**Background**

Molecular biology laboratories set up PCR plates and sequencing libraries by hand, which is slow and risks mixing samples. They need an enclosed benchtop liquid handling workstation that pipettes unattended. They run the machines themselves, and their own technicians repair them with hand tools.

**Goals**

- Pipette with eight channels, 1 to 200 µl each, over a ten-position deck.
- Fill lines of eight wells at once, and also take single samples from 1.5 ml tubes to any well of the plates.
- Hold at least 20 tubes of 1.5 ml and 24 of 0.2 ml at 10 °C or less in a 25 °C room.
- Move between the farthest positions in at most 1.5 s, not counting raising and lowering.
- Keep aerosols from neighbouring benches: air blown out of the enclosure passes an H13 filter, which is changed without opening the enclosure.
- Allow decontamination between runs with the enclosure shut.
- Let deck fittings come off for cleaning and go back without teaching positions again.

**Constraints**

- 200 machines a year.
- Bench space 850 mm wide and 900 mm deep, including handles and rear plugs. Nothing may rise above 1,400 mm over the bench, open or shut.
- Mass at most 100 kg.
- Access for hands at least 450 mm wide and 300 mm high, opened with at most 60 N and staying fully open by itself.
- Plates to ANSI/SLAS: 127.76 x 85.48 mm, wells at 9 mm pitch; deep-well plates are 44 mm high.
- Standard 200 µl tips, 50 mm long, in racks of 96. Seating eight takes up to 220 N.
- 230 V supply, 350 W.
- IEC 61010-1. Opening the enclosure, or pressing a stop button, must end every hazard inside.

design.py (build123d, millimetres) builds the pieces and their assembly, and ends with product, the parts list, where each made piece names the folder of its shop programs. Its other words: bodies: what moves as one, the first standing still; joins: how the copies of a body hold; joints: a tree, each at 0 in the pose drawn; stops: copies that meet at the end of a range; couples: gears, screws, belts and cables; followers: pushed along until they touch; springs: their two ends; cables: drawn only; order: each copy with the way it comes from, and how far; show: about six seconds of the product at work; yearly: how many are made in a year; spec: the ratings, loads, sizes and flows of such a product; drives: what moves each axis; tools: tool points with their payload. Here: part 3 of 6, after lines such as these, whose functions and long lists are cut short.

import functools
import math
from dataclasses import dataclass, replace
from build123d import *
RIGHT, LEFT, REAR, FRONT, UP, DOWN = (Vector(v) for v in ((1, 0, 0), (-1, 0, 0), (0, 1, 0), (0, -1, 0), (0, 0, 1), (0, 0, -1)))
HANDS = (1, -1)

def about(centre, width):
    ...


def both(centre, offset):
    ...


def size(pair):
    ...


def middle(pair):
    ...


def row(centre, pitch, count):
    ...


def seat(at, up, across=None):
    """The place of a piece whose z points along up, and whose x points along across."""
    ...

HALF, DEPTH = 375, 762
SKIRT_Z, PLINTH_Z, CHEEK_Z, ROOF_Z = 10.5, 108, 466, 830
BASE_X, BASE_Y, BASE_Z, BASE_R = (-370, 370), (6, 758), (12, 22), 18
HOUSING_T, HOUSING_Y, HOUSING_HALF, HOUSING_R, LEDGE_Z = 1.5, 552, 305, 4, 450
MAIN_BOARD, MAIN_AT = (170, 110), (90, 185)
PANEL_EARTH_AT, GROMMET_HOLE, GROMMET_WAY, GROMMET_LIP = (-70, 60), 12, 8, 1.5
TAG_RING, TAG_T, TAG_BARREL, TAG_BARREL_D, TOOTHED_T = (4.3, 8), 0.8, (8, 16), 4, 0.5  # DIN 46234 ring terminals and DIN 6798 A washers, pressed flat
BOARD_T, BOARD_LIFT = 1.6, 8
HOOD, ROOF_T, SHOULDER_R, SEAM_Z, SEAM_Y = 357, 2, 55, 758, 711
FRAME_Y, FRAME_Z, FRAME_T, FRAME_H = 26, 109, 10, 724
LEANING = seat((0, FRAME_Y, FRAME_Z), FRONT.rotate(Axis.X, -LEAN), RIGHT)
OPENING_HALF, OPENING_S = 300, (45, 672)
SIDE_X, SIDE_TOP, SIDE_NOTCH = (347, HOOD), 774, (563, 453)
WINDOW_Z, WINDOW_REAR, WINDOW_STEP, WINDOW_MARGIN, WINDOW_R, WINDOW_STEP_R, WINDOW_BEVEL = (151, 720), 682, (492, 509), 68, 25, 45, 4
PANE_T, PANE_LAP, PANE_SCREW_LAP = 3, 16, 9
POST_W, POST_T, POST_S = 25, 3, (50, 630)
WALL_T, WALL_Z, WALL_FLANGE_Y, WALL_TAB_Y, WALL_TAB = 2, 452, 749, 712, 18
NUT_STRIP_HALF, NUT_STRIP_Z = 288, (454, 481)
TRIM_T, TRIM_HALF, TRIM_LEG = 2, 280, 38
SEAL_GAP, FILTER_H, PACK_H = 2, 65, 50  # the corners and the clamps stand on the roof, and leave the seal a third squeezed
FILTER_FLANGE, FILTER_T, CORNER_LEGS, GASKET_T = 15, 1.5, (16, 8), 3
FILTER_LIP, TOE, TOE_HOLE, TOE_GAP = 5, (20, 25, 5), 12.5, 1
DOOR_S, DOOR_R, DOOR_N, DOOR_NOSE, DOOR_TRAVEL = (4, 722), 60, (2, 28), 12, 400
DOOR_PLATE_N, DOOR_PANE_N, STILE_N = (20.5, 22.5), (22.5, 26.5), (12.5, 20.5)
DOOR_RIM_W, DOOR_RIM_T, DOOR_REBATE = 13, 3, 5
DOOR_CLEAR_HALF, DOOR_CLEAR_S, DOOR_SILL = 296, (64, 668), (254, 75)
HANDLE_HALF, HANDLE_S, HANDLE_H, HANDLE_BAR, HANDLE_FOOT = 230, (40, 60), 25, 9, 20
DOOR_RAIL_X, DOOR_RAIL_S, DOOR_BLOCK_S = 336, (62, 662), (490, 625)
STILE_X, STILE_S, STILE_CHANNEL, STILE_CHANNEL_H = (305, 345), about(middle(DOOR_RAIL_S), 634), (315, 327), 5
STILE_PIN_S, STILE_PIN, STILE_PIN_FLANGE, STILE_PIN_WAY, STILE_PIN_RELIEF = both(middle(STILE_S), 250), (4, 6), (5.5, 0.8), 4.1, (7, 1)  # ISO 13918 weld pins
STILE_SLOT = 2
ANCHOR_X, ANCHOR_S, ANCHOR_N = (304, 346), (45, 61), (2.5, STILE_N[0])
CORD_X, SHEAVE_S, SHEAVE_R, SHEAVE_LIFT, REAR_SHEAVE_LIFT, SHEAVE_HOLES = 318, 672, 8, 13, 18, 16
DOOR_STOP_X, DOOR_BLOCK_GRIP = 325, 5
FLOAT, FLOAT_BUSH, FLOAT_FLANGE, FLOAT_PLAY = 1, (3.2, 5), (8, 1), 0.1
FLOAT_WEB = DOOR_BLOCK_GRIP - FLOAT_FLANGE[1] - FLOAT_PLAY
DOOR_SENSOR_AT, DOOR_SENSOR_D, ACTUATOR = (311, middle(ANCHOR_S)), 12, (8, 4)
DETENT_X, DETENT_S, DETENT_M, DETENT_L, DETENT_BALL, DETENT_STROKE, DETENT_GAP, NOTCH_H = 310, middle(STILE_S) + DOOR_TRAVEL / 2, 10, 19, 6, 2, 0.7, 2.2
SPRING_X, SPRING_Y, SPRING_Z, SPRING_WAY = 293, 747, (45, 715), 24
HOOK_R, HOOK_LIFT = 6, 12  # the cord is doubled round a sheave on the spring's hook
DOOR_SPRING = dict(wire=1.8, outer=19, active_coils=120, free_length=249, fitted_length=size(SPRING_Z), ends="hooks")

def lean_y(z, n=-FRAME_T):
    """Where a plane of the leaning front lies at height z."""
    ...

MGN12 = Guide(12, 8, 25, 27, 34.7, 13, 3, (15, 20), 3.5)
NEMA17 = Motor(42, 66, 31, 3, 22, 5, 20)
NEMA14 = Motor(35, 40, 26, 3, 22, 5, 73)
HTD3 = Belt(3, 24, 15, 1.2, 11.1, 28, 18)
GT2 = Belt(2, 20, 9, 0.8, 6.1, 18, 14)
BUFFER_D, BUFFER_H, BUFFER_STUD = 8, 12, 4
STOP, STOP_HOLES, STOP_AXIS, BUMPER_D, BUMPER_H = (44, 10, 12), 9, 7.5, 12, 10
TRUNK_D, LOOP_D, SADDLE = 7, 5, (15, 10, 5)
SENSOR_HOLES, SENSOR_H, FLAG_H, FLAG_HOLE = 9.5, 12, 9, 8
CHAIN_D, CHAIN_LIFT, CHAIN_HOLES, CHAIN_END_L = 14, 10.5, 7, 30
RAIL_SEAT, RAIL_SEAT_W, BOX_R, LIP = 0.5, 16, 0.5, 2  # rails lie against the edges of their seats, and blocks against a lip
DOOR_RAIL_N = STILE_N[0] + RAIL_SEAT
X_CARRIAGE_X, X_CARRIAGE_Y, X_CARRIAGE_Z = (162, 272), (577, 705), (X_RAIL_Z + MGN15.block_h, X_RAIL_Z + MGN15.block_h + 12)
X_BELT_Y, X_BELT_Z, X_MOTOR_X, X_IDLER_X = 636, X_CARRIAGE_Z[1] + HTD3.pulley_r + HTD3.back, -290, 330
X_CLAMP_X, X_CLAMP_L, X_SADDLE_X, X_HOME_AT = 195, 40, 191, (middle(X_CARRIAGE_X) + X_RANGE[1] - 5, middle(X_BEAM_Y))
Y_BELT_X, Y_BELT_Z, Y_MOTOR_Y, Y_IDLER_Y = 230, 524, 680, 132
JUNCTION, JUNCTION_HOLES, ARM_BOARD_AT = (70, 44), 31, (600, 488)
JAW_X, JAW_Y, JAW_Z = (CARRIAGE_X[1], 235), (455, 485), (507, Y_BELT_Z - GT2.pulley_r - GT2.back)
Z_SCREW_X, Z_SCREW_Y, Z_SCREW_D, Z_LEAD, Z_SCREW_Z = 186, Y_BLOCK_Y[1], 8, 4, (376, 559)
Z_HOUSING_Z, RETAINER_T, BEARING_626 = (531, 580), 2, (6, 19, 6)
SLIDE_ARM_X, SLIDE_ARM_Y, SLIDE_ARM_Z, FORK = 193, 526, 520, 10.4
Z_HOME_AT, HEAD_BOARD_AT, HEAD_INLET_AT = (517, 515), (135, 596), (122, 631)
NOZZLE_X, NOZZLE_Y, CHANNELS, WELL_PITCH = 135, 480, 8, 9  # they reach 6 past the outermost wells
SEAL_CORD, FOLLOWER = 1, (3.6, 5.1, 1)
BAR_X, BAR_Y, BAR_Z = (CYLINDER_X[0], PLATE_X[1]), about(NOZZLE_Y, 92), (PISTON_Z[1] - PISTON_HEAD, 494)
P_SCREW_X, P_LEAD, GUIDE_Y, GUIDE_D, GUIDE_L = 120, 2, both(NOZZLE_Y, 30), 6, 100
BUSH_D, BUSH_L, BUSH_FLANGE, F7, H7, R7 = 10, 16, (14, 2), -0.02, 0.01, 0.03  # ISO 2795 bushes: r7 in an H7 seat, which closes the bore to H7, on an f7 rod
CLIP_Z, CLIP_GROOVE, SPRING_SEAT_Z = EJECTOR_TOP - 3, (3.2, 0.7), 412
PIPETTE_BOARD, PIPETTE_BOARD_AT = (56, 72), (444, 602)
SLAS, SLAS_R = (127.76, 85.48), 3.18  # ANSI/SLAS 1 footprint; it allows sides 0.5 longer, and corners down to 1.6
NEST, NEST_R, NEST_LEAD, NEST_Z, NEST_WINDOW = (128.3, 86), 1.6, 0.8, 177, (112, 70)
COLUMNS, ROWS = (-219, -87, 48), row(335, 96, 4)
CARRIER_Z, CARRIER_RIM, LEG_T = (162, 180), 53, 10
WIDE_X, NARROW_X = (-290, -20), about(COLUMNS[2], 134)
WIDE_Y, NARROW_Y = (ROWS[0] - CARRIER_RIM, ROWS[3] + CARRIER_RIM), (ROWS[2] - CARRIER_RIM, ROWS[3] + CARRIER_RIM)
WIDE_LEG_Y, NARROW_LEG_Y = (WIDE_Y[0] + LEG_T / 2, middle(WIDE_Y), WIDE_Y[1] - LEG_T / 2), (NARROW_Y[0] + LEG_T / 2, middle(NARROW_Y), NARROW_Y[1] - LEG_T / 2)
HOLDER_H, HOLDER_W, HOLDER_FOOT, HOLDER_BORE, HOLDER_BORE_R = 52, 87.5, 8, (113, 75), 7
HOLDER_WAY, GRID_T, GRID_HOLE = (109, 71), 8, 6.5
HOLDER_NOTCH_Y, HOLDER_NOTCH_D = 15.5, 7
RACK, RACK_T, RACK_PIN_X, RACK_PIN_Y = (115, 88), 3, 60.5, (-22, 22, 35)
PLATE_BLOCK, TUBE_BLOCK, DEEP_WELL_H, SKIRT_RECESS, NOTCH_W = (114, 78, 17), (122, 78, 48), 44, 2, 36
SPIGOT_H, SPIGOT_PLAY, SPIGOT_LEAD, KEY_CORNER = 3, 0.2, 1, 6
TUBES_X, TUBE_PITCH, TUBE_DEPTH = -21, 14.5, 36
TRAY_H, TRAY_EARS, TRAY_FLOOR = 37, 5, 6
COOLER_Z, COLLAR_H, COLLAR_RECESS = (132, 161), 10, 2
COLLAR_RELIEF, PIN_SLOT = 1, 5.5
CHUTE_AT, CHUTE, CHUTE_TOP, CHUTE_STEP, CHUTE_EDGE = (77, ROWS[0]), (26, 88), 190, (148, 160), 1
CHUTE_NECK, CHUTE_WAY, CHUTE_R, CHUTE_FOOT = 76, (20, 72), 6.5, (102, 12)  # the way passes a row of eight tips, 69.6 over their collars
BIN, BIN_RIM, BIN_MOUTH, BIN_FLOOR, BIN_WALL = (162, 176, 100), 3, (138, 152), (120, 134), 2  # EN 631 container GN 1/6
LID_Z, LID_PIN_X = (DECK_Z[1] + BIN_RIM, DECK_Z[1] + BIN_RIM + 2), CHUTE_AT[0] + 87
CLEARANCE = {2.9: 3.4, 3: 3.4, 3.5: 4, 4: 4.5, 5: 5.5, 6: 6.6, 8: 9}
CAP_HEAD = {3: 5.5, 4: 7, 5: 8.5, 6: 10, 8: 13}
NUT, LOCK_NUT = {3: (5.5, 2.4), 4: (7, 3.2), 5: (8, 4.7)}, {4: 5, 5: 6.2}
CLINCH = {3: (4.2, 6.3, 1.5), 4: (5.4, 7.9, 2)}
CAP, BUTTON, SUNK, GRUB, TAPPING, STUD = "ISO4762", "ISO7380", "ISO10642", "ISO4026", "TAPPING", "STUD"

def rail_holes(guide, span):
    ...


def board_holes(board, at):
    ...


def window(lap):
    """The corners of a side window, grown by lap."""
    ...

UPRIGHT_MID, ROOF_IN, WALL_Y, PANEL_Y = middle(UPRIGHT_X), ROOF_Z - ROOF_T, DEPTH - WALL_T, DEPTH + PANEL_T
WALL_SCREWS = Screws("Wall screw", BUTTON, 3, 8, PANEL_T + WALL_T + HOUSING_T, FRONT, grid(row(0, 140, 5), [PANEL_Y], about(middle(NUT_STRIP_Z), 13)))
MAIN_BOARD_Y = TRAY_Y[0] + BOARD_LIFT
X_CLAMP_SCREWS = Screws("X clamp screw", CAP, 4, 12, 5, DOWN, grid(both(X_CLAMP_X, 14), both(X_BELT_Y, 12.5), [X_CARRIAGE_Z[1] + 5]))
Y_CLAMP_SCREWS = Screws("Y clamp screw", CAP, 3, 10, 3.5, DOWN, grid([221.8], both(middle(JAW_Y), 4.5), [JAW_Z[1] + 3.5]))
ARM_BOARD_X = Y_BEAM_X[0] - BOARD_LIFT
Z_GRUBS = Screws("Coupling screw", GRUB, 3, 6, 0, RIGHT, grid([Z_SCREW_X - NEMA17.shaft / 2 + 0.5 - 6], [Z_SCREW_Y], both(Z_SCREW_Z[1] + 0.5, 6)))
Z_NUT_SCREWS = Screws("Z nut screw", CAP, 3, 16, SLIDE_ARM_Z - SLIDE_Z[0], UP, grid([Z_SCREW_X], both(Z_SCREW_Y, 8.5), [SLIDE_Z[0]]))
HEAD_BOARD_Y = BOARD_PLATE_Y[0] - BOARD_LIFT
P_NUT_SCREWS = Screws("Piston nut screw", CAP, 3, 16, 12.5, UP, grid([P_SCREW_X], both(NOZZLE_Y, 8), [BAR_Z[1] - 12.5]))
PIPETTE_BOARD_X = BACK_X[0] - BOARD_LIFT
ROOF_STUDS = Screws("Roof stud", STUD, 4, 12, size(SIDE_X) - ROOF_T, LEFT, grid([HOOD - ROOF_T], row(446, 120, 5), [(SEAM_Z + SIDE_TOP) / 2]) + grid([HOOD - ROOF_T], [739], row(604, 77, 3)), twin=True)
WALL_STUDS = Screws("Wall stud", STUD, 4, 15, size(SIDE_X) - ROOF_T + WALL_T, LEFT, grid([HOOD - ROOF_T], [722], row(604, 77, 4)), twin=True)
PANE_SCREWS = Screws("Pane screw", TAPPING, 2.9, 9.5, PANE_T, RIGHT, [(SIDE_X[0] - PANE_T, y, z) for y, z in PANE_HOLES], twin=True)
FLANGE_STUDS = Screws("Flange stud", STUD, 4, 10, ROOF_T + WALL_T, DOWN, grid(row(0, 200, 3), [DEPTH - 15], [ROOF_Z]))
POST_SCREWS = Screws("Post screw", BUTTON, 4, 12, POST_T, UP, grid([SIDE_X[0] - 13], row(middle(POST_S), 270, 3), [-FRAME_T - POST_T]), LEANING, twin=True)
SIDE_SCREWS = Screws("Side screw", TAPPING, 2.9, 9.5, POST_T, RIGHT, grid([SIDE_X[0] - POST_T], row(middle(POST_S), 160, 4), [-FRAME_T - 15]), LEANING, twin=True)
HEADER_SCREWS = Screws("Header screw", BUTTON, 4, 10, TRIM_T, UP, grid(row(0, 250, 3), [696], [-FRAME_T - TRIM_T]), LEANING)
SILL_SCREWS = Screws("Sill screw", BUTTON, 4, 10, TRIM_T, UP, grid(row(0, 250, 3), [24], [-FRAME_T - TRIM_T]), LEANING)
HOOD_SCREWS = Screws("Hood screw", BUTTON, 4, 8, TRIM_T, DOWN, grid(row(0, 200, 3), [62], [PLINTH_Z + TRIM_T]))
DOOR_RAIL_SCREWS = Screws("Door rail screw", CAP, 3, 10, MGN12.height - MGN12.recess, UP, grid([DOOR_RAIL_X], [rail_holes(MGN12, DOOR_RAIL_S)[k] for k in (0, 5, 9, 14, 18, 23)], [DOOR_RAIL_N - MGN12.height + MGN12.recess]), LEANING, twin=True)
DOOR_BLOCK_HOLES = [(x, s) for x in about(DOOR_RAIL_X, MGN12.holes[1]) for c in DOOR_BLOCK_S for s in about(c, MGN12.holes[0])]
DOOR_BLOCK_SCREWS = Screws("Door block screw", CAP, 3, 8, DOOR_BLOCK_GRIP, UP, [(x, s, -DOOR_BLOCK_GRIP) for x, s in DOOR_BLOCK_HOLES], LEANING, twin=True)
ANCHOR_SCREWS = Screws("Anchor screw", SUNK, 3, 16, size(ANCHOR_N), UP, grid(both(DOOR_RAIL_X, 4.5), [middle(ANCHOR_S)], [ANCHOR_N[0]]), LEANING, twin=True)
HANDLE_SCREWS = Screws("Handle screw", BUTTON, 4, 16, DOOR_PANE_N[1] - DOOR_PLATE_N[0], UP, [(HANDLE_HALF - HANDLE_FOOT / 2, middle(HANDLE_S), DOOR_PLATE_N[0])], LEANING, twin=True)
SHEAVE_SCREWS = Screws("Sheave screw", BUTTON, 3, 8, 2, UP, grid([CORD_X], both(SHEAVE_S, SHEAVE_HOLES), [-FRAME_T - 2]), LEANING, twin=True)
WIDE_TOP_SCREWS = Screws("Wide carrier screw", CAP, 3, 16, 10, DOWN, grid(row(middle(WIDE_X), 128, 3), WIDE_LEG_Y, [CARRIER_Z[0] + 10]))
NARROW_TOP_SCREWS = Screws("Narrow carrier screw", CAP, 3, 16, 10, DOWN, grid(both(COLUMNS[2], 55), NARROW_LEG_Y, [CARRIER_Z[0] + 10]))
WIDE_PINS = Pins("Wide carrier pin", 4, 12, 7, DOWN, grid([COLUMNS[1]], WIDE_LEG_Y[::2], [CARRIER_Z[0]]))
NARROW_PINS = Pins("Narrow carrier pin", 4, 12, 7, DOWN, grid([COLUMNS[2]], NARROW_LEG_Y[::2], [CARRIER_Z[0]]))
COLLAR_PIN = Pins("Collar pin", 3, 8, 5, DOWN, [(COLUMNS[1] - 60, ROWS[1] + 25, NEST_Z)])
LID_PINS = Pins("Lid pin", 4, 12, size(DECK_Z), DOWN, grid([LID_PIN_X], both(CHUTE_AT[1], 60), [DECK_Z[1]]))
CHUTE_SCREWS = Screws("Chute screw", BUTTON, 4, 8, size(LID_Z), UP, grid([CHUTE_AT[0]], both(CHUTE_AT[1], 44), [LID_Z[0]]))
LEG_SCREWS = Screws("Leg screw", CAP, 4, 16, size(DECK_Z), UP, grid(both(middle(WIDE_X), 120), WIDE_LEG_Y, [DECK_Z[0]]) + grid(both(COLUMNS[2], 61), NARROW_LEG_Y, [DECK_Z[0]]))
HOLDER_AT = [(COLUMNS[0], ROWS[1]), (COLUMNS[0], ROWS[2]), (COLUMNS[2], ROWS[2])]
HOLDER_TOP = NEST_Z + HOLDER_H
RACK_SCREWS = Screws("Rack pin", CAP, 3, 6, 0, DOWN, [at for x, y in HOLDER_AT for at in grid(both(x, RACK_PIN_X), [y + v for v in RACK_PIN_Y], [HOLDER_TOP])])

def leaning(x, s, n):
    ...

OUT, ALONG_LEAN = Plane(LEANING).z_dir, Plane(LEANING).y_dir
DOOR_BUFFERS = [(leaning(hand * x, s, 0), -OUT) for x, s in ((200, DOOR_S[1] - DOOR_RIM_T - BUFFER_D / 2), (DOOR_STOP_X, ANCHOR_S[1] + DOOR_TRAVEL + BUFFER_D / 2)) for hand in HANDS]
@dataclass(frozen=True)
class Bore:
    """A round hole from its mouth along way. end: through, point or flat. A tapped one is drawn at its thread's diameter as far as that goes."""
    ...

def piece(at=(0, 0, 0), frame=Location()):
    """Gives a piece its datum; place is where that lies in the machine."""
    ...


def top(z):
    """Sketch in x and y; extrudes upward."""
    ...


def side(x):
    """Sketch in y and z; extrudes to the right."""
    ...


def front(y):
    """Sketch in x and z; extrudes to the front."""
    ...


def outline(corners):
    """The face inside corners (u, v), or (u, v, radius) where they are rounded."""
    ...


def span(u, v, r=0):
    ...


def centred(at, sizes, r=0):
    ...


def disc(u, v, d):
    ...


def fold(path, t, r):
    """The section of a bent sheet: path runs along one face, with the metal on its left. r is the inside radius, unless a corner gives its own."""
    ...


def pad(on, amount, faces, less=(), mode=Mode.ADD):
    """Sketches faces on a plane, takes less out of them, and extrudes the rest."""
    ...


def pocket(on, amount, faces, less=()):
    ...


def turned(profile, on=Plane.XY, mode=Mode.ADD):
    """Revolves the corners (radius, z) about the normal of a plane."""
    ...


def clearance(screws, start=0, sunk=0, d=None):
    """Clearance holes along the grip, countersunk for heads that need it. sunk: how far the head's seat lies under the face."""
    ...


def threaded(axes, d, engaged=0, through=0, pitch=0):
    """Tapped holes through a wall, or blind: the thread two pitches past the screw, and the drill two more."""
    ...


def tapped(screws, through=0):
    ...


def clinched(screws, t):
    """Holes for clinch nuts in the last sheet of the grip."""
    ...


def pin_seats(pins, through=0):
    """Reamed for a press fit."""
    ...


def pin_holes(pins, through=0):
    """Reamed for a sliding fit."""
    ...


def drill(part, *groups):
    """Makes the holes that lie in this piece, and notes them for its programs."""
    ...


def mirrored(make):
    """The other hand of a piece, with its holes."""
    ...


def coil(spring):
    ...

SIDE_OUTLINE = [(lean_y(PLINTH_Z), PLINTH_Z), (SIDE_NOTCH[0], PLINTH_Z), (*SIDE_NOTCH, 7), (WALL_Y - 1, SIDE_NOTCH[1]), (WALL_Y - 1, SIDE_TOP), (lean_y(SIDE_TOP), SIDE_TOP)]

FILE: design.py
@piece(at=(SIDE_X[0], SIDE_NOTCH[0], PLINTH_Z))
def make_right_side():
    """Its rebate lies behind the roof's edge."""
    with BuildPart() as part:
        pad(side(SIDE_X[0]), size(SIDE_X), outline(SIDE_OUTLINE), outline(window(0)))
        chamfer(part.faces().sort_by(Axis.X)[-1].inner_wires()[0].edges(), WINDOW_BEVEL)
        pocket(side(HOOD - 2 * ROOF_T), 2 * ROOF_T, span((0, DEPTH), (SIDE_NOTCH[1], ROOF_Z)), span((0, SEAM_Y - 1), (0, SEAM_Z - 1.5)))
        drill(part, clearance(ROOF_STUDS, start=ROOF_T), clearance(WALL_STUDS, start=ROOF_T), tapped(PANE_SCREWS), tapped(SIDE_SCREWS))
    return part.part


@piece(at=(-SIDE_X[0], SIDE_NOTCH[0], PLINTH_Z))
def make_left_side():
    return mirrored(make_right_side)


@piece(at=(SIDE_X[0] - PANE_T, WINDOW_STEP[0], WINDOW_Z[0]))
def make_side_pane():
    with BuildPart() as part:
        pad(side(SIDE_X[0] - PANE_T), PANE_T, outline(window(PANE_LAP)))
        drill(part, clearance(PANE_SCREWS, d=4))
    return part.part


@piece(at=(0, DEPTH, WALL_Z))
def make_rear_wall():
    """Slides onto the roof's studs by the open slots in its tabs and its flange, which stiffens the roof under the filter's seal."""
    t, half, wide, flange_z, gap = WALL_T, SIDE_X[0], HOOD - ROOF_T - 0.5, (WALL_Z + 18, 745), 0.5
    studs = [at for at, _ in WALL_STUDS.axes if at.X > 0]
    with BuildPart() as part:
        pad(top(flange_z[0]), size(flange_z), fold([(half, WALL_TAB_Y), (half, DEPTH), (-half, DEPTH), (-half, WALL_TAB_Y)], t, t))
        right = [(half - 6, WALL_Z), (half - 6, flange_z[1] + 4), (wide, flange_z[1] + 4), (wide, ROOF_IN - gap, SHOULDER_R - ROOF_T - gap), (TRIM_HALF - 26, ROOF_IN - gap), (TRIM_HALF - 26, ROOF_IN - 6)]
        pad(front(DEPTH), t, outline(right + [(-c[0], *c[1:]) for c in right[::-1]]))
        pad(side(30 - TRIM_HALF), 2 * TRIM_HALF - 60, fold([(DEPTH, ROOF_IN - 10), (DEPTH, ROOF_IN), (DEPTH - 22, ROOF_IN)], t, t))
        pocket(side(-half), 2 * half, span((WALL_TAB_Y, WALL_FLANGE_Y), flange_z), [span((WALL_TAB_Y, WALL_FLANGE_Y), about(at.Z, WALL_TAB)) for at in studs])
        pocket(side(-half), 2 * half, [span((WALL_TAB_Y - 5, at.Y + 2.5), about(at.Z, 5), 2.45) for at in studs])
        pocket(top(ROOF_IN), -t, [span(about(at.X, 5), (WALL_TAB_Y, at.Y + 2.5), 2.45) for at, _ in FLANGE_STUDS.axes])
        drill(part, clearance(WALL_SCREWS, d=4))
    return part.part


@piece(at=(0, WALL_Y, middle(NUT_STRIP_Z)))
def make_nut_strip():
    """Stiffens the rear wall's foot, and takes the rear panel's screws."""
    with BuildPart() as part:
        pad(front(WALL_Y), HOUSING_T, span(both(0, NUT_STRIP_HALF), NUT_STRIP_Z, 2))
        drill(part, clinched(WALL_SCREWS, HOUSING_T))
    return part.part


def float_slots(width):
    return [centred((-x, s), (width + 2 * FLOAT, width), width / 2) for x, s in DOOR_BLOCK_HOLES]


FLOAT_SLOT, FLOAT_POCKET = FLOAT_BUSH[1] + 2 * FLOAT_PLAY, FLOAT_FLANGE[0] + 0.5


@piece(frame=LEANING)
def make_front_frame():
    t = FRAME_T
    with BuildPart() as part:
        pad(top(-t), t, outline([(-HOOD, 0), (HOOD, 0), (HOOD, FRAME_H, SHOULDER_R), (-HOOD, FRAME_H, SHOULDER_R)]),
            [span(both(0, OPENING_HALF), OPENING_S, 8), *(span(about(hand * CORD_X, 11), about(SHEAVE_S, 25), 1) for hand in HANDS)])
        drill(part, *(tapped(s, t) for s in (POST_SCREWS, HEADER_SCREWS, SILL_SCREWS, SHEAVE_SCREWS)), [bore for bore in clearance(DOOR_BLOCK_SCREWS, sunk=t - DOOR_BLOCK_GRIP) if bore.at.X > 0],
              threaded(DOOR_BUFFERS, 4, through=t), threaded([(leaning(hand * DETENT_X, DETENT_S, -t), OUT) for hand in HANDS], DETENT_M, through=t),
              [Bore(leaning(*DOOR_SENSOR_AT, -t), OUT, DOOR_SENSOR_D + 0.3, t)])
        pocket(top(-t), t - FLOAT_WEB, float_slots(FLOAT_POCKET))
        pocket(top(-t), t, float_slots(FLOAT_SLOT))
    return part.part


@piece(at=(SIDE_X[0], middle(POST_S), -FRAME_T), frame=LEANING)
def make_corner_post():
    """Joins a side to the front frame; the same end for end."""
    x, n = SIDE_X[0], -FRAME_T
    with BuildPart() as part:
        pad(front(POST_S[1]), size(POST_S), span((x - POST_W, x), (n - POST_W, n)), span((x - POST_W, x - POST_T), (n - POST_W, n - POST_T)))
        drill(part, clearance(POST_SCREWS), clearance(SIDE_SCREWS))
    return part.part


@piece(at=(0, lean_y(ROOF_IN), ROOF_IN))
def make_header():
    """Carries the roof's front edge and the light."""
    low = ROOF_IN - TRIM_LEG
    with BuildPart() as part:
        pad(side(-TRIM_HALF), 2 * TRIM_HALF, fold([(lean_y(ROOF_IN) + TRIM_LEG, ROOF_IN), (lean_y(ROOF_IN), ROOF_IN), (lean_y(low), low)], TRIM_T, TRIM_T))
        drill(part, clearance(HEADER_SCREWS))
    return part.part


@piece(at=(0, lean_y(PLINTH_Z), PLINTH_Z))
def make_sill():
    """Holds the front frame down on the deck."""
    high = PLINTH_Z + TRIM_LEG
    with BuildPart() as part:
        pad(side(-TRIM_HALF), 2 * TRIM_HALF, fold([(lean_y(high), high), (lean_y(PLINTH_Z), PLINTH_Z), (lean_y(PLINTH_Z) + TRIM_LEG, PLINTH_Z)], TRIM_T, TRIM_T))
        drill(part, clearance(SILL_SCREWS), clearance(HOOD_SCREWS))
    return part.part


@piece()
def make_filter_clamp():
    """Its heel stands on the roof, and its toe holds the cell's lip down."""
    length, width, height = TOE
    with BuildPart() as part:
        pad(top(0), height, span((0, length), about(0, width)))
        pocket(top(0), SEAL_GAP + FILTER_T, span((0, FILTER_LIP), about(0, width)))
        drill(part, [Bore(Vector(TOE_HOLE, 0, height), DOWN, CLEARANCE[4], height, sink=2.24 * 4)])
    return part.part


# ================================================================ Door
def door_outline(inset):
    return span(both(0, HOOD - inset), (DOOR_S[0] + inset, DOOR_S[1] - inset), DOOR_R - inset)


# The rim's section: inward from the door's edge, and out of the front frame
RIM_SECTION = [(0, DOOR_N[0]), (DOOR_RIM_T, DOOR_N[0]), (DOOR_RIM_T, DOOR_PLATE_N[0] - 4), (DOOR_REBATE, DOOR_PLATE_N[0]), (DOOR_REBATE, DOOR_PLATE_N[1]), (DOOR_RIM_W, DOOR_PLATE_N[1]),
               (DOOR_RIM_W, DOOR_N[1]), (0, DOOR_N[1], DOOR_NOSE)]
RIM_GAP = 0.5


@piece(frame=LEANING)
def make_door_rim():
    """One extruded length, bent round the four corners; its ends meet at the bottom."""
    with BuildPart() as part:
        sweep(Plane(origin=(0, DOOR_S[0], 0), x_dir=REAR, z_dir=RIGHT) * outline(RIM_SECTION), door_outline(0).outer_wire())
        pocket(top(0), DOOR_N[1], span(about(0, RIM_GAP), (0, DOOR_S[0] + DOOR_RIM_W + 1)))
    return part.part


@piece(frame=LEANING)
def make_door_plate():
    """The border behind the pane. The stiles' pins are stud-welded to its back through a template, and leave no mark in front."""
    half, (s0, s1), (sill_half, sill) = DOOR_CLEAR_HALF, DOOR_CLEAR_S, DOOR_SILL
    with BuildPart() as part:
        pad(top(DOOR_PLATE_N[0]), size(DOOR_PLATE_N), door_outline(DOOR_REBATE + 0.3),
            outline([(-half, s0, 4), (-sill_half, s0, 2), (-sill_half, sill, 4), (sill_half, sill, 4), (sill_half, s0, 2), (half, s0, 4), (half, s1, 4), (-half, s1, 4)]))
        drill(part, clearance(HANDLE_SCREWS))
    return part.part


@piece(frame=LEANING)
def make_door_pane():
    with BuildPart() as part:
        pad(top(DOOR_PANE_N[0]), size(DOOR_PANE_N), door_outline(DOOR_RIM_W + 0.7))
        drill(part, clearance(HANDLE_SCREWS, d=6))
    return part.part


NOTCH_S = (DETENT_S - DOOR_TRAVEL, DETENT_S)


def stile_slot(width):
    return centred((DOOR_RAIL_X, STILE_PIN_S[1]), (width, width + STILE_SLOT), width / 2)


@piece(at=(middle(STILE_X), middle(STILE_S), middle(STILE_N)), frame=LEANING)
def make_door_stile():
    """Turned end for end, it fits the other side. Its rail lies against the edge of a seat, and a channel keeps the rail's grease from the detent's notched track. A hole and a slot take the plate's pins."""
    (n0, n1), edge, (wide, deep) = STILE_N, DOOR_RAIL_X + MGN12.width / 2, STILE_PIN_RELIEF
    anchor = tapped(ANCHOR_SCREWS, size(STILE_N))
    with BuildPart() as part:
        pad(top(n0), n1 - n0, span(STILE_X, STILE_S))
        pocket(top(n0), STILE_CHANNEL_H, span(STILE_CHANNEL, STILE_S))
        pocket(top(n0), RAIL_SEAT, span((edge - MGN12.width - 1, edge), about(middle(DOOR_RAIL_S), size(DOOR_RAIL_S) + 8), 3.5))
        drill(part, tapped(DOOR_RAIL_SCREWS, n1 - DOOR_RAIL_N), anchor, [replace(bore, at=bore.at + ALONG_LEAN * (size(STILE_S) - size(ANCHOR_S))) for bore in anchor],
              [Bore(leaning(DOOR_RAIL_X, STILE_PIN_S[0], DOOR_RAIL_N), OUT, STILE_PIN_WAY, n1 - DOOR_RAIL_N), Bore(leaning(DOOR_RAIL_X, STILE_PIN_S[0], n1), -OUT, wide, deep, "flat")])
        pocket(top(n0), n1 - n0, stile_slot(STILE_PIN_WAY))
        pocket(top(n1), -deep, stile_slot(wide))
        pocket(side(STILE_X[0]), STILE_CHANNEL[0] - STILE_X[0], [outline([(s - NOTCH_H, n0), (s + NOTCH_H, n0), (s, n0 + NOTCH_H)]) for s in NOTCH_S])
    return part.part


@piece()
def make_float_bush():
    """Its origin is the end that its screw clamps on the block."""
    (bore, shank), (flange, t) = FLOAT_BUSH, FLOAT_FLANGE
    with BuildPart() as part:
        turned([(bore / 2, 0), (shank / 2, 0), (shank / 2, t - DOOR_BLOCK_GRIP), (flange / 2, t - DOOR_BLOCK_GRIP), (flange / 2, -DOOR_BLOCK_GRIP), (bore / 2, -DOOR_BLOCK_GRIP)])
    return part.part


CORD_N = SHEAVE_LIFT - 2 - FRAME_T + SHEAVE_R


@piece(at=(DOOR_RAIL_X, middle(ANCHOR_S), ANCHOR_N[0]), frame=LEANING)
def make_cord_anchor():
    """Takes the cord's knot and the door switch's actuator, and meets the lower buffer when the door is fully up."""
    with BuildPart() as part:
        pad(top(ANCHOR_N[0]), size(ANCHOR_N), span(ANCHOR_X, ANCHOR_S))
        drill(part, clearance(ANCHOR_SCREWS), [Bore(leaning(CORD_X, ANCHOR_S[0], CORD_N), ALONG_LEAN, 2.5, size(ANCHOR_S)),
                                               Bore(leaning(*DOOR_SENSOR_AT, ANCHOR_N[0]), OUT, ACTUATOR[0] + 0.1, ACTUATOR[1], "point")])
    return part.part

@piece(at=(0, middle(HANDLE_S), DOOR_PANE_N[1]), frame=LEANING)
def make_handle():
    half, n0, n1, foot = HANDLE_HALF, DOOR_PANE_N[1], DOOR_PANE_N[1] + HANDLE_H, HANDLE_HALF - HANDLE_FOOT
    with BuildPart() as part:
        pad(front(HANDLE_S[1]), size(HANDLE_S), outline([(-half, n0), (-foot, n0), (-foot, n1 - HANDLE_BAR, 7), (foot, n1 - HANDLE_BAR, 7), (foot, n0), (half, n0),
                                                         (half, n1 - 6, 2), (half - 6, n1, 2), (6 - half, n1, 2), (-half, n1 - 6, 2)]))
        drill(part, tapped(HANDLE_SCREWS))
    return part.part


@piece()
def make_door_spring():
    return coil(DOOR_SPRING)


# ================================================================ Deck furniture
def pin_slot(pins):
    """The slot for a carrier's rear pin, which points at the front one's hole, and its depth."""
    bore = pin_holes(pins)[1]
    return centred((bore.at.X, bore.at.Y), (bore.d, PIN_SLOT), bore.d / 2), bore.depth


def carrier(part, x, y, columns, rows, screws, pins):
    """Nests for ANSI/SLAS 1 plates, with a lead-in and finger notches. After cleaning it goes back onto two pins, by a hole and a slot."""
    nests = [(column, line) for column in columns for line in rows]
    pad(top(CARRIER_Z[0]), size(CARRIER_Z), span(x, y, 2), [centred(at, NEST_WINDOW, 8) for at in nests])
    pocket(top(NEST_Z), CARRIER_Z[1] - NEST_Z, [centred(at, NEST, NEST_R) for at in nests])
    chamfer([edge for wire in part.faces().sort_by(Axis.Z)[-1].inner_wires() for edge in wire.edges()], NEST_LEAD)
    pocket(top(NEST_Z), CARRIER_Z[1] - NEST_Z, [span(x, about(line, NOTCH_W)) for line in rows])
    drill(part, clearance(screws, sunk=size(CARRIER_Z) - screws.grip), pin_holes(pins)[:1], pin_seats(COLLAR_PIN))
    slot, depth = pin_slot(pins)
    pocket(top(CARRIER_Z[0]), depth, slot)


@piece(at=(middle(WIDE_X), middle(WIDE_Y), CARRIER_Z[0]))
def make_wide_carrier():
    with BuildPart() as part:
        carrier(part, WIDE_X, WIDE_Y, COLUMNS[:2], ROWS, WIDE_TOP_SCREWS, WIDE_PINS)
    return part.part


@piece(at=(middle(NARROW_X), middle(NARROW_Y), CARRIER_Z[0]))
def make_narrow_carrier():
    with BuildPart() as part:
        carrier(part, NARROW_X, NARROW_Y, COLUMNS[2:], ROWS[2:], NARROW_TOP_SCREWS, NARROW_PINS)
    return part.part


def leg(part, x, y, foot, arch, screws, pins):
    """Its feet and its top are milled parallel."""
    pad(front(y + LEG_T / 2), LEG_T, span(x, (PLINTH_Z, CARRIER_Z[0])), span((x[0] + foot, x[1] - foot), (PLINTH_Z - 10, PLINTH_Z + arch), 5))
    drill(part, tapped(screws), tapped(LEG_SCREWS), pin_seats(pins))


@piece(at=(middle(WIDE_X), WIDE_LEG_Y[0], PLINTH_Z))
def make_wide_leg():
    with BuildPart() as part:
        leg(part, WIDE_X, WIDE_LEG_Y[0], 30, 28, WIDE_TOP_SCREWS, WIDE_PINS)
    return part.part


@piece(at=(middle(NARROW_X), NARROW_LEG_Y[0], PLINTH_Z))
def make_narrow_leg():
    with BuildPart() as part:
        leg(part, NARROW_X, NARROW_LEG_Y[0], 12, 43, NARROW_TOP_SCREWS, NARROW_PINS)
    return part.part


@piece(at=(middle(NARROW_X), NARROW_LEG_Y[2], PLINTH_Z))
def make_carrier_back():
    with BuildPart() as part:
        leg(part, NARROW_X, NARROW_LEG_Y[2], 12, 4, NARROW_TOP_SCREWS, NARROW_PINS)
    return part.part


def wells(columns=12, lines=8, at=(0, 0), pitch=WELL_PITCH):
    return [(x, y) for x in row(at[0], pitch, columns) for y in row(at[1], pitch, lines)]


@piece(at=(*HOLDER_AT[0], NEST_Z))
def make_tip_holder():
    at, length, step = HOLDER_AT[0], SLAS[0], (HOLDER_W - SLAS[1]) / 2
    with BuildPart() as part:
        pad(top(NEST_Z), HOLDER_H, centred(at, (length, HOLDER_W), SLAS_R), [centred(at, HOLDER_WAY, HOLDER_BORE_R), *(disc(x, at[1], 13) for x in both(at[0], length / 2 + 4.5))])
        pocket(top(HOLDER_TOP), -GRID_T, centred(at, HOLDER_BORE, HOLDER_BORE_R))  # seats a rack's grid, or the plate block's spigot
        pocket(top(NEST_Z), HOLDER_FOOT, [disc(x, y, HOLDER_NOTCH_D) for x in both(at[0], length / 2 + 1.5) for y in both(at[1], HOLDER_NOTCH_Y)])
        for hand in HANDS:
            face = front(at[1] + hand * HOLDER_W / 2)
            pocket(face, hand * SKIRT_RECESS, span(about(at[0], RACK[0] + 4), (HOLDER_TOP - 15, HOLDER_TOP + 10), 5.5))  # for the rack's skirt
            pocket(face, hand * step, span(about(at[0], length), (NEST_Z, NEST_Z + HOLDER_FOOT)))  # leaves an ANSI/SLAS 1 foot
        drill(part, tapped(RACK_SCREWS))
    return part.part


@piece(at=(*HOLDER_AT[0], HOLDER_TOP - GRID_T))
def make_rack_grid():
    """Lies flush in the holder, and backs the rack round every tip: it sinks 0.01 under the 220 N that seat eight."""
    at = HOLDER_AT[0]
    with BuildPart() as part:
        pad(top(HOLDER_TOP), -GRID_T, centred(at, [s - SPIGOT_PLAY for s in HOLDER_BORE], HOLDER_BORE_R))
        chamfer(part.faces().sort_by(Axis.Z)[0].edges(), SPIGOT_LEAD / 2)
        drill(part, [Bore(Vector(x, y, HOLDER_TOP), DOWN, GRID_HOLE, GRID_T) for x, y in wells(at=at)])
    return part.part


@piece(at=(*HOLDER_AT[2], HOLDER_TOP))
def make_plate_block():
    """Its spigot locates it in the holder. It has no skirt, so an end nozzle can take one long tip from the nearer end of a line, for the tubes."""
    at = HOLDER_AT[2]
    with BuildPart() as part:
        pad(top(HOLDER_TOP), PLATE_BLOCK[2], centred(at, PLATE_BLOCK, 3))
        pad(top(HOLDER_TOP), -SPIGOT_H, centred(at, [s - SPIGOT_PLAY for s in HOLDER_BORE], HOLDER_BORE_R))
        chamfer(part.faces().sort_by(Axis.Z)[0].edges(), SPIGOT_LEAD)
        drill(part, [Bore(Vector(x, y, HOLDER_TOP + PLATE_BLOCK[2]), DOWN, 5.5, PLATE_BLOCK[2] + SPIGOT_H) for x, y in wells(at=at)])
    return part.part


COOLER_AT, COLD_Z = (COLUMNS[1], ROWS[1]), NEST_Z + COLLAR_H - COLLAR_RECESS
COLD_PLATE = (NEST_WINDOW[0] - 2, NEST_WINDOW[1] - 2)


def keyed(play):
    """The tube block's outline; its cut rear left corner lets it seat one way only."""
    (x0, x1), (y0, y1), r = about(COOLER_AT[0], TUBE_BLOCK[0] + play), about(COOLER_AT[1], TUBE_BLOCK[1] + play), 3.2
    return outline([(x0, y0, r), (x1, y0, r), (x1, y1, r), (x0 + KEY_CORNER, y1, r), (x0, y1 - KEY_CORNER, r)])


@piece(at=(*COOLER_AT, COLD_Z))
def make_tube_block():
    """For 25 tubes of 1.5 ml, served by one tip, and 32 of 0.2 ml, served by eight."""
    (x, y), z = COOLER_AT, COLD_Z + TUBE_BLOCK[2]
    with BuildPart() as part:
        pad(top(COLD_Z), TUBE_BLOCK[2], keyed(0))
        drill(part, [Bore(Vector(*at, z), DOWN, 11, TUBE_DEPTH, "point") for at in wells(5, 5, (x + TUBES_X, y), TUBE_PITCH)], [Bore(Vector(*at, z), DOWN, 6, 16, "point") for at in wells(4, 8, (x + 40.5, y))])
    return part.part


@piece(at=(*COOLER_AT, NEST_Z))
def make_cooler_collar():
    """Locates the tube block on the cold plate, and insulates its foot; its floor is relieved, so that the block bears on that plate alone.
    Its tab lies in the finger notch, and a pin lets it seat one way only."""
    (x0, x1), (y0, y1), (t0, t1) = about(COOLER_AT[0], SLAS[0]), about(COOLER_AT[1], SLAS[1]), about(COOLER_AT[1], NOTCH_W - 2)
    with BuildPart() as part:
        pad(top(NEST_Z), COLLAR_H, outline([(x0, y0, SLAS_R), (x1, y0, SLAS_R), (x1, t0, 2.1), (WIDE_X[1], t0, 1), (WIDE_X[1], t1, 1), (x1, t1, 2.1), (x1, y1, SLAS_R), (x0, y1, SLAS_R)]),
            centred(COOLER_AT, [s + 0.6 for s in COLD_PLATE], 8))
        pocket(top(COLD_Z - COLLAR_RELIEF), COLLAR_RECESS + COLLAR_RELIEF, keyed(0.4))
        drill(part, [Bore(at, -way, CLEARANCE[COLLAR_PIN.d], 4, "point") for at, way in COLLAR_PIN.axes])
    return part.part


@piece(at=(COLUMNS[1], ROWS[3], NEST_Z))
def make_reagent_tray():
    at = (COLUMNS[1], ROWS[3])
    with BuildPart() as part:
        pad(top(NEST_Z), TRAY_H + TRAY_EARS, centred(at, SLAS, SLAS_R))
        pocket(top(NEST_Z + TRAY_H), TRAY_EARS, centred(at, [s + 2 for s in SLAS]), [span((at[0] - SLAS[0] / 2 - 2, at[0] - 22), about(at[1] + hand * SLAS[1] / 2, 8)) for hand in HANDS])
        pocket(top(NEST_Z + TRAY_FLOOR), TRAY_H, centred(at, HOLDER_BORE, HOLDER_BORE_R))
    return part.part


@piece(at=(*CHUTE_AT, LID_Z[1]))
def make_waste_chute():
    """Drops the tips through the lid into the bin under the deck."""
    (x, y), z, foot = CHUTE_AT, LID_Z[1], LID_Z[1] + CHUTE_FOOT[1]
    half = [(CHUTE_FOOT[0] / 2, z, 0), (CHUTE_FOOT[0] / 2, foot, 2), (CHUTE_NECK / 2, foot, CHUTE_R), (CHUTE_NECK / 2, CHUTE_STEP[0], CHUTE_R), (CHUTE[1] / 2, CHUTE_STEP[1], 4), (CHUTE[1] / 2, CHUTE_TOP, 0)]
    with BuildPart() as part:
        pad(side(x - CHUTE[0] / 2), CHUTE[0], outline([(y + hand * v, height, r) for hand in HANDS for v, height, r in half[::hand]]))
        chamfer([edge for face in part.faces().filter_by(Axis.X) for edge in face.edges()], CHUTE_EDGE)
        pocket(top(z), CHUTE_TOP - z, centred(CHUTE_AT, CHUTE_WAY, CHUTE_R))
        drill(part, tapped(CHUTE_SCREWS))
    return part.part


@piece(at=(*CHUTE_AT, LID_Z[0]))
def make_waste_lid():
    """Lies on the bin and carries the chute; two pins locate it, and it lifts off."""
    with BuildPart() as part:
        pad(top(LID_Z[0]), size(LID_Z), span((CHUTE_AT[0] - BIN[0] / 2, LID_PIN_X + 7), about(CHUTE_AT[1], BIN[1]), 8), centred(CHUTE_AT, [s + 1 for s in CHUTE_WAY], CHUTE_R))
        drill(part, clearance(CHUTE_SCREWS), [Bore(at, -way, LID_PINS.d + 0.3, LID_PINS.length) for at, way in LID_PINS.axes])
    return part.part


# ================================================================ Boards, bare: origin in the middle of the underside
MAIN_HOLES = [(x, y) for x in row(0, (MAIN_BOARD[0] - 8) / 2, 3) for y in about(0, MAIN_BOARD[1] - 8)]
JUNCTION_MOUNTS, PIPETTE_BOARD_HOLES, BOARD_HOLE = [(x, 0) for x in both(0, JUNCTION_HOLES)], board_holes(PIPETTE_BOARD, (0, 0)), 3.2
MAIN_PLUGS = {"supply": (76, 20), "x motor": (56, 45), "arm": (24, 45), "x home": (-14, 45), "filter fan": (-32, 45), "uv": (-46, 45), "light": (-60, 45),
              "vent fan": (66, -45), "power": (50, -45), "cooler": (25, -45), "host": (-15, -45), "stop": (-40, -45), "door": (-58, -45), "status": (-70, -45)}
JUNCTION_PLUGS = {"in": (-12, -11), "out": (12, 11), "motor": (-12, 11), "home": (12, -11)}
PIPETTE_PLUGS = {"in": (4, 27), "motor": (9, -27), "home": (-9, -27)}


def bare_board(sizes, holes):
    with BuildPart() as part:
        pad(Plane.XY, BOARD_T, centred((0, 0), sizes), [disc(*at, BOARD_HOLE) for at in holes])
    return part.part


@piece(frame=seat((MAIN_AT[0], MAIN_BOARD_Y, MAIN_AT[1]), REAR, LEFT))
def make_main_board():
    return bare_board(MAIN_BOARD, MAIN_HOLES)


ARM_BOARD_PLACE, HEAD_BOARD_PLACE = seat((ARM_BOARD_X, *ARM_BOARD_AT), LEFT, FRONT), seat((HEAD_BOARD_AT[0], HEAD_BOARD_Y, HEAD_BOARD_AT[1]), FRONT, LEFT)


@piece()
def make_junction_board():
    return bare_board(JUNCTION, JUNCTION_MOUNTS)


@piece(frame=seat((PIPETTE_BOARD_X, *PIPETTE_BOARD_AT), LEFT, FRONT))
def make_pipette_board():
    return bare_board(PIPETTE_BOARD, PIPETTE_BOARD_HOLES)


# ================================================================ Bought parts, to their catalogue sizes
def hexagon(across):
    return outline([(across / math.sqrt(3) * math.cos(math.radians(a)), across / math.sqrt(3) * math.sin(math.radians(a))) for a in range(0, 360, 60)])


@functools.cache
def make_screw(kind, d, length):
    r, tip = d / 2, 0.12 * d
    shank = [(0, -length), (0.1 * d, -length), (r, 0.8 * d - length)] if kind == TAPPING else [(0, -length), (r - tip, -length), (r, tip - length)]
    wide = CAP_HEAD.get(d, 0) / 2
    head, key = {CAP: ([(r, 0), (wide, 0), (wide, 0.9 * d), (0.9 * wide, d), (0, d)], 0.8), BUTTON: ([(r, 0), (0.95 * d, 0), (0.95 * d, 0.1 * d), (0.72 * d, 0.38 * d), (0.42 * d, 0.55 * d), (0, 0.55 * d)], 0.62),
                 SUNK: ([(r, -0.62 * d), (1.12 * d, 0), (0, 0)], 0.62), GRUB: ([(r, 0), (0, 0)], 0.5),
                 TAPPING: ([(r, 0), (0.95 * d, 0), (0.95 * d, 0.48 * d), (0.62 * d, 0.83 * d), (0, 0.83 * d)], 0.6)}[kind]
    with BuildPart() as part:
        turned(shank + head)
        pocket(Plane.XY.offset(head[-1][1]), -0.42 * d, hexagon(key * d))
    return part.part


@functools.cache
def make_stud(d, length):
    with BuildPart() as part:
        turned([(0, 0), (d / 2, 0), (d / 2, length - 0.12 * d), (0.38 * d, length), (0, length)])
    return part.part


@functools.cache
def make_dowel(d, length):
    with BuildPart() as part:
        turned([(0, 0), (0.4 * d, 0), (d / 2, 0.1 * d), (d / 2, length - 0.1 * d), (0.4 * d, length), (0, length)])
    return part.part


@functools.cache
def make_nut(d, across, height):
    with BuildPart() as part:
        pad(Plane.XY, height, hexagon(across), disc(0, 0, d))
    return part.part


@functools.cache
def make_ring(bore, outside, height):
    with BuildPart() as part:
        pad(Plane.XY, height, disc(0, 0, outside), disc(0, 0, bore))
    return part.part


@functools.cache
def make_earth_tag():
    """Its barrel points along x, and takes one wire."""
    (bore, outside), r = TAG_RING, TAG_BARREL_D / 2
    with BuildPart() as part:
        pad(Plane.XY, TAG_T, [disc(0, 0, outside), span((0, TAG_BARREL[0] + 1), about(0, TAG_BARREL_D - 1))], disc(0, 0, bore))
        pad(Plane.YZ.offset(TAG_BARREL[0]), size(TAG_BARREL), disc(0, r + 0.2, TAG_BARREL_D))
    return part.part


@functools.cache
def make_clinch_nut(d):
    shank, body, height = CLINCH[d]
    with BuildPart() as part:
        turned([(d / 2, -0.9), (shank / 2, -0.9), (shank / 2, 0), (body / 2, 0), (body / 2, height), (d / 2, height)])
    return part.part


@functools.cache
def make_standoff(d, across, length, stud):
    with BuildPart() as part:
        pad(Plane.XY, length, hexagon(across))
        pad(Plane.XY, -stud, disc(0, 0, d))
        pocket(Plane.XY.offset(length), -min(2.5 * d, length - 2), disc(0, 0, d))
    return part.part


@functools.cache
def make_o_ring(bore):
    with BuildPart() as part:
        Torus((bore + SEAL_CORD) / 2, SEAL_CORD / 2)
    return part.part


def make_lock_nut(d):
    (across, height), overall = NUT[d], LOCK_NUT[d]
    with BuildPart() as part:
        pad(Plane.XY, height, hexagon(across), disc(0, 0, d))
        turned([(d / 2, height), (0.47 * across, height), (0.4 * across, overall), (d / 2, overall)])
    return part.part


@functools.cache
def make_e_clip():
    with BuildPart() as part:
        pad(Plane.XY, 0.6, disc(0, 0, 7), [disc(0, 0, CLIP_GROOVE[0]), span((0, 4), about(0, 2.7))])
    return part.part


def rail_section(guide, play=0):
    """With a groove for the balls on each side."""
    w, h, groove = guide.width / 2 + play, guide.height + play, guide.height - 3
    right = [(w, 0), (w, groove - 1 + play), (w - 1, groove), (w, groove + 1 - play), (w, h)]
    return outline(right + [(-y, z) for y, z in right[::-1]])


@functools.cache
def make_rail(guide, length):
    holes = rail_holes(guide, about(0, length))
    with BuildPart() as part:
        pad(Plane.YZ.offset(-length / 2), length, rail_section(guide))
        pocket(Plane.XY, guide.height, [disc(x, 0, 3.5) for x in holes])
        pocket(Plane.XY.offset(guide.height), -guide.recess, [disc(x, 0, 6) for x in holes])
    return part.part


def square(pitch):
    return [(x, y) for x in about(0, pitch[0]) for y in about(0, pitch[1])]


@functools.cache
def make_block(guide):
    with BuildPart() as part:
        pad(Plane.YZ.offset(-guide.block_l / 2), guide.block_l, span(about(0, guide.block_w), (guide.skirt, guide.block_h)), rail_section(guide, 0.04))
        pocket(Plane.XY.offset(guide.block_h), -guide.thread, [disc(*at, 3) for at in square(guide.holes)])
    return part.part


MOTOR_PLUG = 6


@functools.cache
def make_motor(motor):
    """Face at z = 0, shaft toward +z, plug on +x at the far end."""
    def octagon(cut):
        a, b = motor.square / 2, motor.square / 2 - cut
        return outline([(a, -b), (a, b), (b, a), (-b, a), (-a, b), (-a, -b), (-b, -a), (b, -a)])
    with BuildPart() as part:
        pad(Plane.XY, -motor.length, octagon(motor.square / 7))
        pad(Plane.XY, -8, octagon(2.5))
        pad(Plane.XY.offset(-motor.length), motor.length / 3, octagon(2.5))
        pad(Plane.XY.offset(-motor.length + 2), 8, span((0, motor.square / 2 + MOTOR_PLUG), about(0, 16)))
        pad(Plane.XY, 2, disc(0, 0, motor.pilot))
        pocket(Plane.XY.offset(2), -14.1, disc(0, 0, motor.shaft + 0.06))
        pocket(Plane.XY, -motor.thread, [disc(*at, motor.screw) for at in square((motor.holes, motor.holes))])
    return part.part


@functools.cache
def make_motor_shaft(motor, flat=True):
    with BuildPart() as part:
        pad(Plane.XY.offset(-12), motor.shaft_l + 12, disc(0, 0, motor.shaft))
        if flat:
            pocket(Plane.XY.offset(3), motor.shaft_l, span((motor.shaft / 2 - 0.5, motor.shaft), about(0, motor.shaft)))
    return part.part


def flanges(belt):
    w, r, f = belt.width / 2 + 0.5, belt.pulley_r, belt.flange / 2
    return [(f, -w - 1), (f, -w), (r, -w), (r, w), (f, w), (f, w + 1)]


@functools.cache
def make_pulley(belt, bore, grub):
    w = belt.width / 2
    with BuildPart() as part:
        turned([(bore / 2, -w - 9.5), (belt.hub / 2, -w - 9.5), (belt.hub / 2, -w - 1.5), *flanges(belt), (bore / 2, w + 1.5)])
        pocket(Plane.YZ, belt.hub, disc(0, -w - 6, grub))
    return part.part


@functools.cache
def make_idler(belt, bore):
    r, w = bore / 2 + 1.55, belt.width / 2 + 1.5
    with BuildPart() as part:
        turned([(r, -w), *flanges(belt), (r, w), (r, 2.05), (r + 1, 2.05), (r + 1, -2.05), (r, -2.05)])
    return part.part


@functools.cache
def make_idler_hub(bore, behind, length):
    r = bore / 2 + 1.5
    with BuildPart() as part:
        turned([(bore / 2, -behind), (r, -behind), (r, -2), (r + 1, -2), (r + 1, 2), (r, 2), (r, length - behind), (bore / 2, length - behind)])
    return part.part


def make_belt(belt, centres):
    loop = lambda r: span(about(0, centres + 2 * r), both(0, r), r)
    with BuildPart() as part:
        pad(Plane.XY.offset(-belt.width / 2), belt.width, loop(belt.pulley_r + belt.back), loop(belt.pulley_r))
    return part.part


@piece(at=(X_CLAMP_X, X_BELT_Y, X_CARRIAGE_Z[1]))
def make_x_belt_clamp():
    with BuildPart() as part:
        pad(top(X_CARRIAGE_Z[1]), X_CLAMP_SCREWS.grip, centred((X_CLAMP_X, X_BELT_Y), (X_CLAMP_L, 34), 2))
        pocket(top(X_CARRIAGE_Z[1]), HTD3.back, centred((X_CLAMP_X, X_BELT_Y), (X_CLAMP_L, HTD3.width + 0.4)))
        drill(part, clearance(X_CLAMP_SCREWS))
    return part.part


@piece(at=(Y_BELT_X, middle(JAW_Y), JAW_Z[1]))
def make_y_belt_clamp():
    with BuildPart() as part:
        pad(top(JAW_Z[1]), Y_CLAMP_SCREWS.grip, span((JAW_X[0] + 0.5, JAW_X[1]), about(middle(JAW_Y), size(JAW_Y) - 2)))
        pocket(top(JAW_Z[1]), GT2.back, span((Y_BELT_X - GT2.width / 2 - 0.3, JAW_X[1]), JAW_Y))
        drill(part, clearance(Y_CLAMP_SCREWS))
    return part.part


Z_JOURNAL = (Z_HOUSING_Z[0], Z_HOUSING_Z[0] + 2 * BEARING_626[2])
COUPLING_Z = (Z_JOURNAL[1] + 5, Z_JOURNAL[1] + 28)
Z_AXIS, Z_NUT_FLANGE = Pos(Z_SCREW_X, Z_SCREW_Y, 0), 6


@piece(at=(Z_SCREW_X, Z_SCREW_Y, Z_JOURNAL[0]))
def make_z_screw():
    (z0, z1), r, journal, end = Z_SCREW_Z, Z_SCREW_D / 2, BEARING_626[0] / 2, NEMA17.shaft / 2
    with BuildPart() as part:
        turned([(0, z0), (r, z0), (r, Z_JOURNAL[0]), (journal, Z_JOURNAL[0]), (journal, COUPLING_Z[0]), (end, COUPLING_Z[0]), (end, z1), (0, z1)], Plane.XY.offset(-Z_JOURNAL[0]))
        pocket(top(COUPLING_Z[0] + 1), z1, span((Z_SCREW_X - 5, Z_SCREW_X - end + 0.5), about(Z_SCREW_Y, 6)))
    return part.part


@piece(at=(Z_SCREW_X, Z_SCREW_Y, SLIDE_ARM_Z))
def make_z_nut():
    bore = disc(Z_SCREW_X, Z_SCREW_Y, Z_SCREW_D + 0.06)
    with BuildPart() as part:
        pad(top(SLIDE_ARM_Z), Z_NUT_FLANGE, centred((Z_SCREW_X, Z_SCREW_Y), (14, 24), 5), bore)
        pad(top(SLIDE_ARM_Z), -11.5, disc(Z_SCREW_X, Z_SCREW_Y, 10.2), bore)
        drill(part, tapped(Z_NUT_SCREWS, Z_NUT_FLANGE))
    return part.part


@piece(at=(Z_SCREW_X, Z_SCREW_Y, COUPLING_Z[0]))
def make_coupling():
    with BuildPart() as part:
        pad(top(COUPLING_Z[0]), size(COUPLING_Z), disc(Z_SCREW_X, Z_SCREW_Y, 18), disc(Z_SCREW_X, Z_SCREW_Y, NEMA17.shaft))
        drill(part, threaded([(at - way, way) for at, way in Z_GRUBS.axes], 3, through=7.5))
    return part.part


@piece(at=(P_SCREW_X, NOZZLE_Y, BAR_Z[1]))
def make_piston_nut():
    bore = disc(P_SCREW_X, NOZZLE_Y, NEMA14.shaft + 0.06)
    with BuildPart() as part:
        pad(top(BAR_Z[1]), 3.5, centred((P_SCREW_X, NOZZLE_Y), (10, 21.6), 5), bore)
        pad(top(BAR_Z[1]), -10, disc(P_SCREW_X, NOZZLE_Y, 8), bore)
        drill(part, tapped(P_NUT_SCREWS, 3.5))
    return part.part


@functools.cache
def make_buffer():
    with BuildPart() as part:
        turned([(0, -BUFFER_STUD), (2, -BUFFER_STUD), (2, 0), (BUFFER_D / 2, 0), (BUFFER_D / 2, BUFFER_H, 1), (0, BUFFER_H)])
    return part.part


@functools.cache
def make_weld_pin():
    (d, length), (flange, t) = STILE_PIN, STILE_PIN_FLANGE
    with BuildPart() as part:
        turned([(0, 0), (flange / 2, 0), (flange / 2, t), (d / 2, t), (d / 2, length - 0.4), (d / 2 - 0.4, length), (0, length)])
    return part.part


@functools.cache
def make_plunger():
    """Its origin is the mouth, whose lip keeps the ball in; its spring is not drawn."""
    r, ball, inside = DETENT_M / 2, DETENT_BALL / 2, DETENT_BALL / 2 - DETENT_STROKE
    with BuildPart() as part:
        turned([(0, -DETENT_L), (r, -DETENT_L), (r, -1), (r - 1, 0), (math.sqrt(ball ** 2 - inside ** 2) + 0.02, 0), (ball + 0.05, -inside), (ball + 0.05, -DETENT_BALL), (0, -DETENT_BALL)])
        pocket(Plane.XY.offset(-DETENT_L), 4, hexagon(5))
    return part.part


@functools.cache
def make_plunger_ball():
    with BuildPart() as part:
        Sphere(DETENT_BALL / 2)
    return part.part


@functools.cache
def make_bumper():
    with BuildPart() as part:
        turned([(0, -BUFFER_STUD), (2, -BUFFER_STUD), (2, 0), (BUMPER_D / 2, 0), (BUMPER_D / 2, BUMPER_H, 1.5), (0, BUMPER_H)])
    return part.part


@functools.cache
def make_guide_bush():
    """As it is when pressed in; its origin is under the flange."""
    bore, r, (flange, t) = (GUIDE_D + H7) / 2, (BUSH_D + R7) / 2, BUSH_FLANGE
    with BuildPart() as part:
        turned([(bore, t - BUSH_L), (r, t - BUSH_L), (r, 0), (flange / 2, 0), (flange / 2, t), (bore, t)])
    return part.part


@functools.cache
def make_saddle(d):
    """With its tie drawn round a cable."""
    length, _, height = SADDLE
    with BuildPart() as part:
        pad(Plane.XY, height, centred((0, 0), SADDLE, 2), disc(0, 0, CLEARANCE[3]))
        pocket(Plane.XY.offset(2), height, disc(0, 0, 6.2))
        pad(Plane.YZ.offset(length / 2 - 4), 2.5, disc(0, height + d / 2, d + 2), disc(0, height + d / 2, d + 0.1))
    return part.part


@functools.cache
def make_grommet(wall):
    way, r, lip = GROMMET_WAY / 2, GROMMET_HOLE / 2, GROMMET_LIP
    with BuildPart() as part:
        turned([(way, -lip), (r, -lip), (r + 1, 0), (r, 0), (r, wall), (r + 1, wall), (r, wall + lip), (way, wall + lip)])
    return part.part


@functools.cache
def make_home_switch():
    with BuildPart() as part:
        pad(Plane.XY, 3, centred((0, 0), (26, 7), 2), [disc(x, 0, 3.2) for x in both(0, SENSOR_HOLES)])
        pad(Plane.XY, SENSOR_H, [centred((x, 0), (4, 7)) for x in both(0, 4.5)])
    return part.part


@piece()
def make_chain_end():
    with BuildPart() as part:
        pad(side(-CHAIN_END_L / 2), CHAIN_END_L, span(about(0, 21), (0, 19)), span(about(0, 16), (3, 19)))
        drill(part, [Bore(Vector(x, 0, 3), DOWN, CLEARANCE[3], 3, sink=6.72) for x in both(0, CHAIN_HOLES)])
    return part.part


FOOT_STUD = 38


@functools.cache
def make_foot():
    with BuildPart() as part:
        turned([(0, 0), (20, 0), (20, 5), (12, 7), (0, 7)])
        pad(Plane.XY.offset(7), BASE_Z[0] - 7, hexagon(17))
        pad(Plane.XY.offset(BASE_Z[0]), FOOT_STUD - BASE_Z[0], disc(0, 0, 10))
    return part.part


EYE_REACH = 1.6  # how far an eye stands into its spring's end


@functools.cache
def make_eye_bolt():
    centre = SPRING_Z[0] + EYE_REACH - 8 - BASE_Z[1]
    with BuildPart() as part:
        turned([(0, -8), (2, -8), (2, 0), (5, 0), (5, 3), (2, 5), (2, centre - 6), (0, centre - 6)])
        pad(Plane.XZ.offset(-1.5), 3, disc(0, centre, 16), disc(0, centre, 9))
    return part.part


@functools.cache
def make_hook_block():
    """A sheave in a strap with an eye."""
    with BuildPart() as part:
        pad(Plane.XZ.offset(-1), 2, disc(0, 3.5 - EYE_REACH, 7), disc(0, 3.5 - EYE_REACH, 3.6))
        pad(Plane.XZ.offset(-3), 6, span(about(0, 5), (4, HOOK_LIFT + 2.5), 2))
        turned([(0, -2), (HOOK_R + 1, -2), (HOOK_R + 1, -1.4), (HOOK_R - 0.9, 0), (HOOK_R + 1, 1.4), (HOOK_R + 1, 2), (0, 2)], Plane(origin=(0, 0, HOOK_LIFT), x_dir=RIGHT, z_dir=REAR))
    return part.part


EYE_NUT_THREAD, EYE_NUT_H, CLIP_LIFT, LANE = 7, 19, 12, 6


@functools.cache
def make_eye_nut():
    with BuildPart() as part:
        pad(Plane.XY, EYE_NUT_THREAD + 1, disc(0, 0, 7))
        pad(Plane.YZ.offset(-1.5), 3, disc(0, EYE_NUT_H - 6, 12), disc(0, EYE_NUT_H - 6, 7))
        pocket(Plane.XY, EYE_NUT_THREAD, disc(0, 0, 4))
    return part.part

@functools.cache
def make_cable_clip():
    """Holds three leads side by side."""
    with BuildPart() as part:
        pad(Plane.XY, 1.5, centred((0, 0), (24, 16), 2))
        pad(Plane.XZ.offset(-2.5), 5, span(about(0, 3 * LANE + 4), (1, CLIP_LIFT + 4.5), 1), span(about(0, 3 * LANE), about(CLIP_LIFT, 5), 2))
    return part.part
